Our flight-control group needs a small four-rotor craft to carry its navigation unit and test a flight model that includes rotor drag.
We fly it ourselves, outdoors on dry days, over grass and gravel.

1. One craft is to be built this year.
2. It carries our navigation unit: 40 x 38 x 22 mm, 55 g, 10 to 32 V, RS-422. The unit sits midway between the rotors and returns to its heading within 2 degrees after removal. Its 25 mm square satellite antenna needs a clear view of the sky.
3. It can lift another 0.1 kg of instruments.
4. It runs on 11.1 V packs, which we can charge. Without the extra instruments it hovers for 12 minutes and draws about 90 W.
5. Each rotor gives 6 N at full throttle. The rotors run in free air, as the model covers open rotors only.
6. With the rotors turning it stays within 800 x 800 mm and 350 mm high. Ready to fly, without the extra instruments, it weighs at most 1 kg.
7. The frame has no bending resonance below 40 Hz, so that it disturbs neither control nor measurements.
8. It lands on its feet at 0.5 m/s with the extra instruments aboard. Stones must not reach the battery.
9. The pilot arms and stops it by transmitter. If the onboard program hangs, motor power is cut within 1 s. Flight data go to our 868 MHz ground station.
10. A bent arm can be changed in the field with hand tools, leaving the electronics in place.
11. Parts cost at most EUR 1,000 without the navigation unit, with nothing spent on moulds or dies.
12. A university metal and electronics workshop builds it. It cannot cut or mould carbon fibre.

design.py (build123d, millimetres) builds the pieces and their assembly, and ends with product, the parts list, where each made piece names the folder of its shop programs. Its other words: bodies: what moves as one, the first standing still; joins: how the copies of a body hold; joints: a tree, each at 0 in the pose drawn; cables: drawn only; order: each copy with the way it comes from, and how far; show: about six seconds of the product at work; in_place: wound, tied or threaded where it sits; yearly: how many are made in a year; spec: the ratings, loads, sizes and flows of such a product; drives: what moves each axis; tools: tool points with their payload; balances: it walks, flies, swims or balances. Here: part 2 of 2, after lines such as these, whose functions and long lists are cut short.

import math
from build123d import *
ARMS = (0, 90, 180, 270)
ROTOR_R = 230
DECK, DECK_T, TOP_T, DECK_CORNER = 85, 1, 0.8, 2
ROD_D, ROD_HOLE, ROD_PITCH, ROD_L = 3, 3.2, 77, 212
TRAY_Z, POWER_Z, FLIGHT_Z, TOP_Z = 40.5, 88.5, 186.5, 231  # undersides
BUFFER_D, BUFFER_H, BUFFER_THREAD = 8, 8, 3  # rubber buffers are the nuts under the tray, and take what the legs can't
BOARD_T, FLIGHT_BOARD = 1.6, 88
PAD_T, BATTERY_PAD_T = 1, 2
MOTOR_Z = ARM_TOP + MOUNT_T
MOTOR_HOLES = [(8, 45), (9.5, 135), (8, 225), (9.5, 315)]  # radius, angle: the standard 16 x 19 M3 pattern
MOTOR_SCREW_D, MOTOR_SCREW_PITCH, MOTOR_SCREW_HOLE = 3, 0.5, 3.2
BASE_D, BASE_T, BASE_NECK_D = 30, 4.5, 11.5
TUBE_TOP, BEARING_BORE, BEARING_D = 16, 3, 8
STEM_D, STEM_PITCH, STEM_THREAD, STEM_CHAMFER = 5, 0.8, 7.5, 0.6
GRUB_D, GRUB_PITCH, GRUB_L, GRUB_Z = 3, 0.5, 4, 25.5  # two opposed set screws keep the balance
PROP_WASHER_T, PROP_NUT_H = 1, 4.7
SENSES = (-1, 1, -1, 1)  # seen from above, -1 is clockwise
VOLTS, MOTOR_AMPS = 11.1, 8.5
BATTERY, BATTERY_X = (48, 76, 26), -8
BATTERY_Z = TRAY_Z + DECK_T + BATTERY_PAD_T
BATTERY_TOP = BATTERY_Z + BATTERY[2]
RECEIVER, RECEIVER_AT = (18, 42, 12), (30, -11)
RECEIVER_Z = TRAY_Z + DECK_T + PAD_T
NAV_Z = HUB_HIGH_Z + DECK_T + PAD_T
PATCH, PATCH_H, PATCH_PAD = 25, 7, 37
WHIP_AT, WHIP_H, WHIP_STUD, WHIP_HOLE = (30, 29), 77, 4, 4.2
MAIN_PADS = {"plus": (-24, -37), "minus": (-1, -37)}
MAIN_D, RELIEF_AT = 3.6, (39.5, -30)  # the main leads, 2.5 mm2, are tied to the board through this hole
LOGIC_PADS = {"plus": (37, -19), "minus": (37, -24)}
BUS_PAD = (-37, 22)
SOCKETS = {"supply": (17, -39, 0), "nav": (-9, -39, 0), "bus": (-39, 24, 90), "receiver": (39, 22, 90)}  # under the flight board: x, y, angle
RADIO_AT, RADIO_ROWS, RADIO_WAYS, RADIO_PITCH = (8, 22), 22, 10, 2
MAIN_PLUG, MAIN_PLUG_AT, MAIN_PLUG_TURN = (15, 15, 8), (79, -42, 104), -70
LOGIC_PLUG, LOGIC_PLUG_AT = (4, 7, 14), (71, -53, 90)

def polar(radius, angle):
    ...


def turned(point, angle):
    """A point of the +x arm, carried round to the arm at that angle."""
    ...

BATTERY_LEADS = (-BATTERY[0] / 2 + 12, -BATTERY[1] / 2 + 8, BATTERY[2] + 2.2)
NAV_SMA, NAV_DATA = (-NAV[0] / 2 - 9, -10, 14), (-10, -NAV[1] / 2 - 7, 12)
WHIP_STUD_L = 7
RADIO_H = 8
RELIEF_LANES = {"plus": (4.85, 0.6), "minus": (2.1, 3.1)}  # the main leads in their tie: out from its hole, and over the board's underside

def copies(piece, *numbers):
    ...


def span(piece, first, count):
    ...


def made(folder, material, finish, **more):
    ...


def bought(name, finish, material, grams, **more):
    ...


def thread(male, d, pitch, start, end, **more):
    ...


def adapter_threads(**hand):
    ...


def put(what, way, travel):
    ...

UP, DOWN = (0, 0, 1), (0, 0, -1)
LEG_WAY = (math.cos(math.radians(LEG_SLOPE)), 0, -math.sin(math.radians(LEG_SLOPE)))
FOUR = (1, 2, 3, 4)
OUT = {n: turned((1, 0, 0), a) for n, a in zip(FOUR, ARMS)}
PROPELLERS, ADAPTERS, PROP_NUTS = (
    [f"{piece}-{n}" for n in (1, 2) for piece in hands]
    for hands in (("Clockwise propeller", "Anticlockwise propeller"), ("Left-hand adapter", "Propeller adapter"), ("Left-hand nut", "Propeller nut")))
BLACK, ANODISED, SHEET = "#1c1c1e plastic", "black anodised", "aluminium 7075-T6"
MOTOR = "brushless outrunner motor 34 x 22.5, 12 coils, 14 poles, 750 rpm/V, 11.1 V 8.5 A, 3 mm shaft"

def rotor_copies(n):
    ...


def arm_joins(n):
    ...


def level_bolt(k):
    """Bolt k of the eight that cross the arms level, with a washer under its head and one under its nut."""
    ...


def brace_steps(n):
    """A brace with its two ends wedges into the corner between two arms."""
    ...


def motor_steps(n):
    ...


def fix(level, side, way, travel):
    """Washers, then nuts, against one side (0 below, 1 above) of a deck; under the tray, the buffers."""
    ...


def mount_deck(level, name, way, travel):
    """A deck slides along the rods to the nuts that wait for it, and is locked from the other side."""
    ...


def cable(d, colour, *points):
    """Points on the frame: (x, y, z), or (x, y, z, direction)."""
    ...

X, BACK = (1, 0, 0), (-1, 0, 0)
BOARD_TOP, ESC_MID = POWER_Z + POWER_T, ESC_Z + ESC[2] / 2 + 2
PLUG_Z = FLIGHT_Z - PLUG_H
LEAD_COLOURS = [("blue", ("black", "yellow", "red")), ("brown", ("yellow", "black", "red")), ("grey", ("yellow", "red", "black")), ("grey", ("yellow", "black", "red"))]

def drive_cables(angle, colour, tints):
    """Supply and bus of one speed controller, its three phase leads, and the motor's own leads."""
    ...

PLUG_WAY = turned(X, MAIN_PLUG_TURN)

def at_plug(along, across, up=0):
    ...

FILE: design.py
def tower_cables():
    back = tuple(-v for v in PLUG_WAY)
    lead_x, lead_y, lead_z = BATTERY_X + BATTERY_LEADS[0], BATTERY_LEADS[1], BATTERY_Z + BATTERY_LEADS[2]
    logic_x, logic_y, logic_z = LOGIC_PLUG_AT
    runs = []
    for pole, tint, side in (("plus", "red", -1), ("minus", "black", 1)):
        x, y = MAIN_PADS[pole]
        out, up = RELIEF_LANES[pole]
        runs += [
            cable(MAIN_D, tint, (lead_x, lead_y + 2.2 * side, lead_z, X), (10, lead_y + 2.2 * side, lead_z + 1, X), (45, -27 + 2.2 * side, 75), (*at_plug(-2, 4 * side, -24), PLUG_WAY),
                  (*at_plug(MAIN_PLUG[0], 4 * side, -24), PLUG_WAY), (*at_plug(MAIN_PLUG[0] + 12, 4 * side, -12), UP), (*at_plug(MAIN_PLUG[0], 4 * side), back)),
            cable(MAIN_D, tint, (x, y, BOARD_TOP, UP), (x + 4, y - 8, 103), (x / 2 + 10, -56 + 3 * side, 103), (26, -59 + 2.4 * side, 97), (46 - 1.4 * side, -47 + 1.5 * side, 92.5 + 1.3 * side),
                  (RELIEF_AT[0] + out, RELIEF_AT[1], POWER_Z + up, (0, 1, 0)), (57 + side, -14 + 2.5 * side, 97 + side, X), (*at_plug(-MAIN_PLUG[0], 4 * side), PLUG_WAY)),
            cable(1.6, tint, (*LOGIC_PADS[pole], BOARD_TOP, UP), (44, LOGIC_PADS[pole][1] - 4, 99), (54, -42 - 1.5 * side, 86), (64, logic_y - 1.5 * side, 75, X), (logic_x, logic_y - 1.5 * side, logic_z - LOGIC_PLUG[2] / 2, UP)),
            cable(1.8, tint, (logic_x, logic_y - 1.5 * side, logic_z + LOGIC_PLUG[2] / 2, UP), (60, -54 - side, 112), (46, -53 - side, 126), (33, -51 - side, 144),
                  (SOCKETS["supply"][0] + 1.25 * side, SOCKETS["supply"][1], PLUG_Z, UP)),
        ]
    nav_x, nav_y, nav_z = NAV_DATA[0], NAV_DATA[1], NAV_Z + NAV_DATA[2]
    socket_x, socket_y = SOCKETS["nav"][:2]
    runs += [
        cable(1.8, "red", (socket_x + 6, socket_y, PLUG_Z, DOWN), (5, -40, 160), (16, -41, nav_z + 1), (8, -42, nav_z - 6), (nav_x + 5, nav_y, nav_z, (0, 1, 0))),
        cable(1.8, "black", (socket_x + 3.5, socket_y, PLUG_Z, DOWN), (2, -40, 160), (12, -41, nav_z + 3), (5, -41, nav_z - 3), (nav_x + 2.5, nav_y, nav_z, (0, 1, 0))),
        cable(2.4, "white", (socket_x - 2.5, socket_y, PLUG_Z, DOWN), (-15, -42, nav_z + 15, DOWN), (nav_x - 3, nav_y, nav_z, (0, 1, 0))),
        cable(1.8, "grey", (-PATCH / 2 + 1, -8, TOP_Z + TOP_T + PAD_T + 1.5, BACK), (-30, -16, TOP_Z + 4.5), (-43, -20, TOP_Z + 2.5), (-49, -21, 220), (-49, -20, 192), (-48, -15, 160), (NAV_SMA[0], NAV_SMA[1], NAV_Z + NAV_SMA[2], X)),
        cable(1.4, "black", (RADIO_AT[0] + 12, RADIO_AT[1], FLIGHT_Z + BOARD_T + RADIO_H, UP), (*WHIP_AT, TOP_Z + TOP_T - WHIP_STUD_L, UP)),
        cable(2.4, "brown", (*SOCKETS["bus"][:2], PLUG_Z, DOWN), (-46, 35, 160), (-49, 41, 144), (-49, 28, 126), (-48, 23, 110), (*BUS_PAD, BOARD_TOP, DOWN)),
        cable(2.4, "brown", (*SOCKETS["receiver"][:2], PLUG_Z, DOWN), (50, 31, 147), (51, 33, 112), (49, 32, 88), (40, 30, 74), (36, 29, 59), (RECEIVER_AT[0], RECEIVER_AT[1] + RECEIVER[1] / 2 + 8, RECEIVER_Z + RECEIVER[2] / 2, (0, -1, 0))),
    ]
    return runs


def spin(*turns):
    """Each rotor's angle after so many turns in its own sense."""
    return {f"rotor {n}": sense * 360 * count for n, sense, count in zip(FOUR, SENSES, turns)}


product = {
    "name": "Research quadrotor",
    "yearly": 1,
    "pieces": {
        "Arm": made("arm", "aluminium 7075-T6", ANODISED),
        "Brace": made("brace", "aluminium 7075-T6", ANODISED),
        "Leg": made("leg", "spring steel", "black paint"),
        "Foot": made("foot", "PA12", BLACK),
        "Brace end": made("brace_end", "PA12", BLACK),
        "Leg socket": made("leg_socket", "PA12", BLACK),
        "Saddle cap": made("saddle_cap", SHEET, ANODISED),
        "Motor plate": made("motor_plate", SHEET, ANODISED),
        "Lower hub plate": made("lower_hub_plate", SHEET, ANODISED),
        "Upper hub plate": made("upper_hub_plate", SHEET, ANODISED),
        "Top plate": made("top_plate", SHEET, ANODISED),
        "Battery tray": made("battery_tray", SHEET, ANODISED),
        "Tray wall": made("tray_wall", "PA6", BLACK, flexible=True),
        "Locating frame": made("locating_frame", SHEET, ANODISED),
        "Hub spacer": made("hub_spacer", "aluminium 6061-T6", "aluminium"),
        "Propeller adapter": made("propeller_adapter", "aluminium 7075-T6", ANODISED, threads=adapter_threads()),
        "Left-hand adapter": made("left_hand_adapter", "aluminium 7075-T6", ANODISED, threads=adapter_threads(left=True)),
        "Flight board": made("flight_board", "FR4", "#17784c plastic"),
        "Power board": made("power_board", "FR4", "#1c221e plastic"),
        "Battery pad": made("battery_pad", "foam", "dark grey foam"),
        "Navigation pad": made("navigation_pad", "foam", "dark grey foam"),
        "Unit pad": made("unit_pad", "foam", "dark grey foam"),
        "Patch pad": made("patch_pad", "foam", "#8c8884 plastic"),
        "Motor base": bought(MOTOR, ANODISED, "aluminium 6061-T6", 9.4,
                             threads=[thread(False, MOTOR_SCREW_D, MOTOR_SCREW_PITCH, [*polar(*hole), 0], [*polar(*hole), BASE_T]) for hole in MOTOR_HOLES]),
        "Stator core": bought(MOTOR, "#6c7470 paint", "electrical steel M270-35A", 13),
        "Stator winding": bought(MOTOR, "copper", "copper", 7),
        "Motor bell": bought(MOTOR, "black paint", "mild steel S235", 21.6),
        "Shaft": bought(MOTOR, "stainless steel", "stainless steel 420", 1.8),
        "Clockwise propeller": bought("slow-flight propeller 10 x 4.5, clockwise, 5 mm bore", "#24282c plastic", "PA6-GF30", 8),
        "Anticlockwise propeller": bought("slow-flight propeller 10 x 4.5, anticlockwise, 5 mm bore", "#24282c plastic", "PA6-GF30", 8),
        "Propeller washer": {"bought": "ISO7089 M5"},
        "Propeller nut": {"bought": "ISO4032 M5"},
        "Left-hand nut": bought("hexagon nut M5, left-hand thread", "zinc steel", "mild steel S235", 1.2,
                                threads=[thread(False, STEM_D, STEM_PITCH, [0, 0, 0], [0, 0, PROP_NUT_H], left=True)]),
        "Set screw": {"bought": f"ISO4026 M{GRUB_D}x{GRUB_L}"},
        "Motor screw": {"bought": "ISO7380 M3x6"},
        "Long bolt": {"bought": "ISO4762 M2x20", "finish": "blackened steel"},
        "Short bolt": {"bought": "ISO4762 M2x16", "finish": "blackened steel"},
        "Bolt washer": {"bought": "ISO7089 M2", "finish": "blackened steel"},
        "Clamp nut": {"bought": "ISO10511 M2", "finish": "blackened steel"},
        "Tower rod": {"bought": f"ROD M3x{ROD_L}", "material": "aluminium 7075-T6", "finish": "aluminium"},
        "Tower washer": bought("nylon washer M3, small series, 3.2 x 6 x 0.5", "#c8c8c4 plastic", "PA6", 0.01),
        "Tower nut": {"bought": "ISO4032 M3"},
        "Buffer": bought("rubber buffer 8 x 8, 45 Shore A, with one M3 tapped insert", "black rubber", "rubber NR", 0.8,
                         threads=[thread(False, ROD_D, 0.5, [0, 0, 0], [0, 0, -BUFFER_THREAD - 0.5])]),
        "Whip nut": {"bought": "ISO10511 M4"},
        "Battery": bought("lithium polymer flight battery 3S 11.1 V 2200 mAh 25C with balance plug", "#cdbfb4 plastic", "lithium polymer", 180),
        "Strap": bought("hook-and-loop strap 16 x 200", "black fabric", "fabric", 2, flexible=True),
        "Wall strap": bought("hook-and-loop strap 16 x 400", "black fabric", "fabric", 4, flexible=True),
        "Speed controller": bought("sensorless brushless speed controller 11.1 V 18 A, two-wire bus with time-out", "#1e2a24 plastic", "FR4", 11),
        "Navigation unit": bought("inertial navigation unit with GPS receiver, RS-422, 10 to 32 V 1.2 W", "#22262e paint", "aluminium 6061-T6", 55),
        "GPS patch": bought("active GPS patch antenna 25 x 25, 3.3 V", "#e2d2cc plastic", "ceramic", 11),
        "Radio": bought("data radio module 868 MHz 3.3 V on socket strips", "#1d3560 plastic", "FR4", 4),
        "Whip antenna": bought("quarter-wave whip antenna 868 MHz, M4 stud", "#3a2e2a plastic", "brass C260", 3,
                               threads=[thread(True, WHIP_STUD, 0.7, [0, 0, 0], [0, 0, -WHIP_STUD_L])]),
        "Receiver": bought("radio control receiver 2.4 GHz 5 V, built-in aerial, summed pulse output", "#1e2622 plastic", "ABS", 8),
        "Bulk capacitor": bought("electrolytic capacitor 1000 uF 25 V, 10 x 21", "#4f7fb4 plastic", "aluminium", 2.5),
        "Supply plug": bought("JST XH socket and plug, 2 ways, 3 A", BLACK, "PA6", 0.4),
        "Navigation plug": bought("JST XH socket and plug, 6 ways, 3 A", BLACK, "PA6", 0.9),
        "Signal plug": bought("JST XH socket and plug, 3 ways, 3 A", BLACK, "PA6", 0.5),
        "Bullet plug": bought("bullet plug pair 3.5 mm in shrink sleeve, 30 A", "#d8d470 plastic", "brass C260", 0.9),
        "Main plug": bought("polarised battery plug pair, 60 A", "#3c7cb0 plastic", "PA6", 2.5),
        "Battery plug": bought("polarised battery plug pair, 60 A", BLACK, "PA6", 2.5),
        "Logic plug": bought("JST RCY plug pair, 3 A", "#7a2028 plastic", "PA6", 0.6),
        "Lead tie": bought("cable tie 2.5 x 100", BLACK, "PA6", 0.1, flexible=True),
        "Plug tie": bought("cable tie 2.5 x 100", BLACK, "PA6", 0.15, flexible=True),
        "Relief tie": bought("cable tie 2.5 x 100", BLACK, "PA6", 0.1, flexible=True),
        "Controller tie": bought("cable tie 2.5 x 100", BLACK, "PA6", 0.2, flexible=True),
    },
    "bodies": {"frame": ["Lower hub plate-1"], **{f"rotor {n}": rotor_copies(n) for n in FOUR}},
    # Motor screws, set screws, tower nuts and buffers are set with medium threadlocker, which is not listed as a join
    "joins": [
        *(join for n in FOUR for join in arm_joins(n)),
        ["Battery pad-1", "Battery tray-1", "glue"],
        ["Strap-1", "Battery-1", "tie"],
        ["Wall strap-1", "Battery tray-1", "tie"],
        ["Wall strap-1", "Tray wall-1", "tie"],
        ["Relief tie-1", "Power board-1", "tie"],
        ["Unit pad-5", "Battery tray-1", "glue"],
        ["Receiver-1", "Unit pad-5", "glue"],
        ["Navigation pad-1", "Upper hub plate-1", "glue"],
        ["Navigation unit-1", "Navigation pad-1", "glue"],
        ["Patch pad-1", "Top plate-1", "glue"],
        ["GPS patch-1", "Patch pad-1", "glue"],
        # Only the sockets are soldered: the radio and the plugs pull out of them, but each is one piece with its socket
        *([name, "Flight board-1", "solder"] for name in ("Radio-1", "Bulk capacitor-1", "Supply plug-1", "Navigation plug-1", "Signal plug-1", "Signal plug-2")),
    ],
    "joints": [{"name": f"rotor {n}", "type": "hinge", "on": "frame", "moves": f"rotor {n}", "at": [*polar(ROTOR_R, a), MOTOR_Z + TUBE_TOP / 2], "axis": [0, 0, 1]}
               for n, a in zip(FOUR, ARMS)],
    # 750 rpm/V gives 12.7 mN m an ampere: 6 A rated, 8.5 A peak, 6000 rpm under load
    "drives": [{"joint": f"rotor {n}", "by": [f"Stator core-{n}", f"Motor bell-{n}"], "rated": 0.07, "peak": 0.1, "speed": 36000, "brake": False} for n in FOUR],
    "tools": [{"on": "Battery tray-1", "at": [0, 0, BATTERY_TOP], "payload_kg": 0.1}],
    "balances": True,
    # Rails
    #   11.1 V, 34 A peak: battery > 2.5 mm2 leads > main plug > power board, 40 A fuse F2 > 15 A fuses F3 to F6 > 0.75 mm2 leads > four speed controllers
    #   11.1 V, 0.3 A: power board, 2 A slow fuse F1 > logic plug > flight board J1; all three rails below hold down to 7 V at the pack
    #   15 V, 0.08 A: flight board, step-up converter U5 > navigation unit (J2)
    #   5 V, 0.3 A: flight board, step-down converter U2 (1 A) > microcontroller, RS-422 transceiver, buzzer, receiver (J4, 0.05 A) and U3
    #   3.3 V, 0.1 A: flight board U3 > data radio; the navigation unit feeds the GPS patch through its coaxial lead
    # Nothing switches the pack off in the air: the flight board watches it, sounds its buzzer at 10.8 V, and limits the throttle and lands at 9.9 V
    # It is unplugged after each flight, and charged off the craft through its balance plug
    # Motors 1 to 4: speed controllers 1 to 4, 8.5 A peak, three 0.75 mm2 leads each through bullet plugs; no encoders, no brakes
    # Commands: flight board J3 > two-wire bus > power board > speed controllers
    # Stop: the craft starts disarmed, and is armed and stopped from the pilot's transmitter, so that no hand comes near a rotor
    #   If the program hangs, the speed controllers stop by themselves after 0.5 s without commands; the main plug is pulled once the rotors stand
    # Sensors: navigation unit > RS-422 > J2; GPS patch > coaxial lead > navigation unit; receiver > J4; radio > coaxial lead > whip
    "cables": [*(run for a, colours in zip(ARMS, LEAD_COLOURS) for run in drive_cables(a, *colours)), *tower_cables()],
    "order": [
        {"put": ["Lower hub plate-1"]},
        *({"group": f"rod {n}", "steps": [{"put": [f"Tower rod-{n}"]}, put([f"Tower nut-{12 + n}"], DOWN, 90), put([f"Tower washer-{12 + n}"], UP, 140)]} for n in FOUR),
        *(put([f"@rod {n}"], DOWN, 140) for n in FOUR),
        put(span("Hub spacer", 1, 4), UP, 140),
        put(["Upper hub plate-1"], UP, 130),
        # The arms slide in between the plates before the rods' nuts draw these together
        *(step for n in FOUR for step in (put([f"Arm-{n}"], OUT[n], 45), put([f"Long bolt-{12 + n}"], UP, 25))),
        put(["Locating frame-1"], UP, 20),
        put(span("Long bolt", 9, 4), UP, 25),
        put(span("Clamp nut", 1, 8), DOWN, 10),
        *fix(2, 1, UP, 130),
        *(step for n in FOUR for step in (put([f"Leg socket-{n}"], OUT[n], 150), *level_bolt(n))),
        *(step for n in FOUR for step in brace_steps(n)),
        *(step for n in FOUR for step in level_bolt(4 + n)),
        *(step for n in FOUR for step in motor_steps(n)),
        {"group": "power deck", "steps": [
            {"put": ["Power board-1"]}, put(span("Unit pad", 1, 4), UP, 10), put(span("Speed controller", 1, 4), UP, 15),
            {"put": [*span("Controller tie", 1, 4), "Relief tie-1"], "in_place": "tied"}]},
        *mount_deck(1, "@power deck", DOWN, 75),
        {"group": "tray", "steps": [{"put": ["Battery tray-1"]}, put(["Battery pad-1", "Unit pad-5"], UP, 10), put(["Receiver-1"], UP, 15)]},
        *mount_deck(0, "@tray", DOWN, 25),
        put(["Navigation pad-1"], UP, 20),
        put(["Navigation unit-1"], UP, 30),
        {"group": "flight deck", "steps": [
            {"put": ["Flight board-1"]}, put(["Radio-1"], UP, 15),
            put(["Bulk capacitor-1", "Supply plug-1", "Navigation plug-1", *span("Signal plug", 1, 2)], DOWN, 15)]},
        *mount_deck(3, "@flight deck", UP, 90),
        {"group": "top deck", "steps": [
            {"put": ["Top plate-1"]}, put(["Patch pad-1", "Whip antenna-1"], UP, 15), put(["GPS patch-1"], UP, 15), put(["Whip nut-1"], DOWN, 10)]},
        *mount_deck(4, "@top deck", UP, 30),
        *(put(copies("Bullet plug", *range(k, 13, 3)), UP, 15) for k in (1, 3, 2)),
        {"put": [*span("Plug tie", 1, 4), *span("Lead tie", 1, 8)], "in_place": "tied"},
        put(PROPELLERS, UP, 20),
        put(span("Propeller washer", 1, 4), UP, 10),
        put(PROP_NUTS, UP, 10),
        put(["Battery-1"], (0, -1, 0), 90),
        {"put": ["Strap-1"], "in_place": "wound"},
        {"put": ["Tray wall-1"], "in_place": "wound"},
        {"put": ["Wall strap-1"], "in_place": "wound"},
        *(put([f"Leg-{n}"], turned(LEG_WAY, a), 30) for n, a in zip(FOUR, ARMS)),
        *(put([f"Foot-{n}"], turned(LEG_WAY, a), 15) for n, a in zip(FOUR, ARMS)),
        put(["Logic plug-1"], DOWN, 10),
        put(["Main plug-1", "Battery plug-1"], DOWN, 10),
    ],
    "show": [
        {"move": spin(0.5, 0.5, 0.5, 0.5), "seconds": 1},  # armed
        {"move": spin(4, 4, 4, 4), "seconds": 1.5, "steady": True},  # climb
        {"move": spin(7, 8, 9, 8), "seconds": 1.2, "steady": True},  # pitch forward
        {"move": spin(12, 11, 14, 11), "seconds": 1.2, "steady": True},  # yaw
        {"move": spin(15, 14, 17, 14), "seconds": 1.5},  # land
    ],
    "spec": {
        "grams": 920,
        "volts": VOLTS,
        "watts": 94,  # in hover
        "run_hours": 0.2,
        "loads": [{"on": name, "newtons": 6, "way": [0, 0, 1]} for name in PROP_NUTS],  # full thrust
    },
}
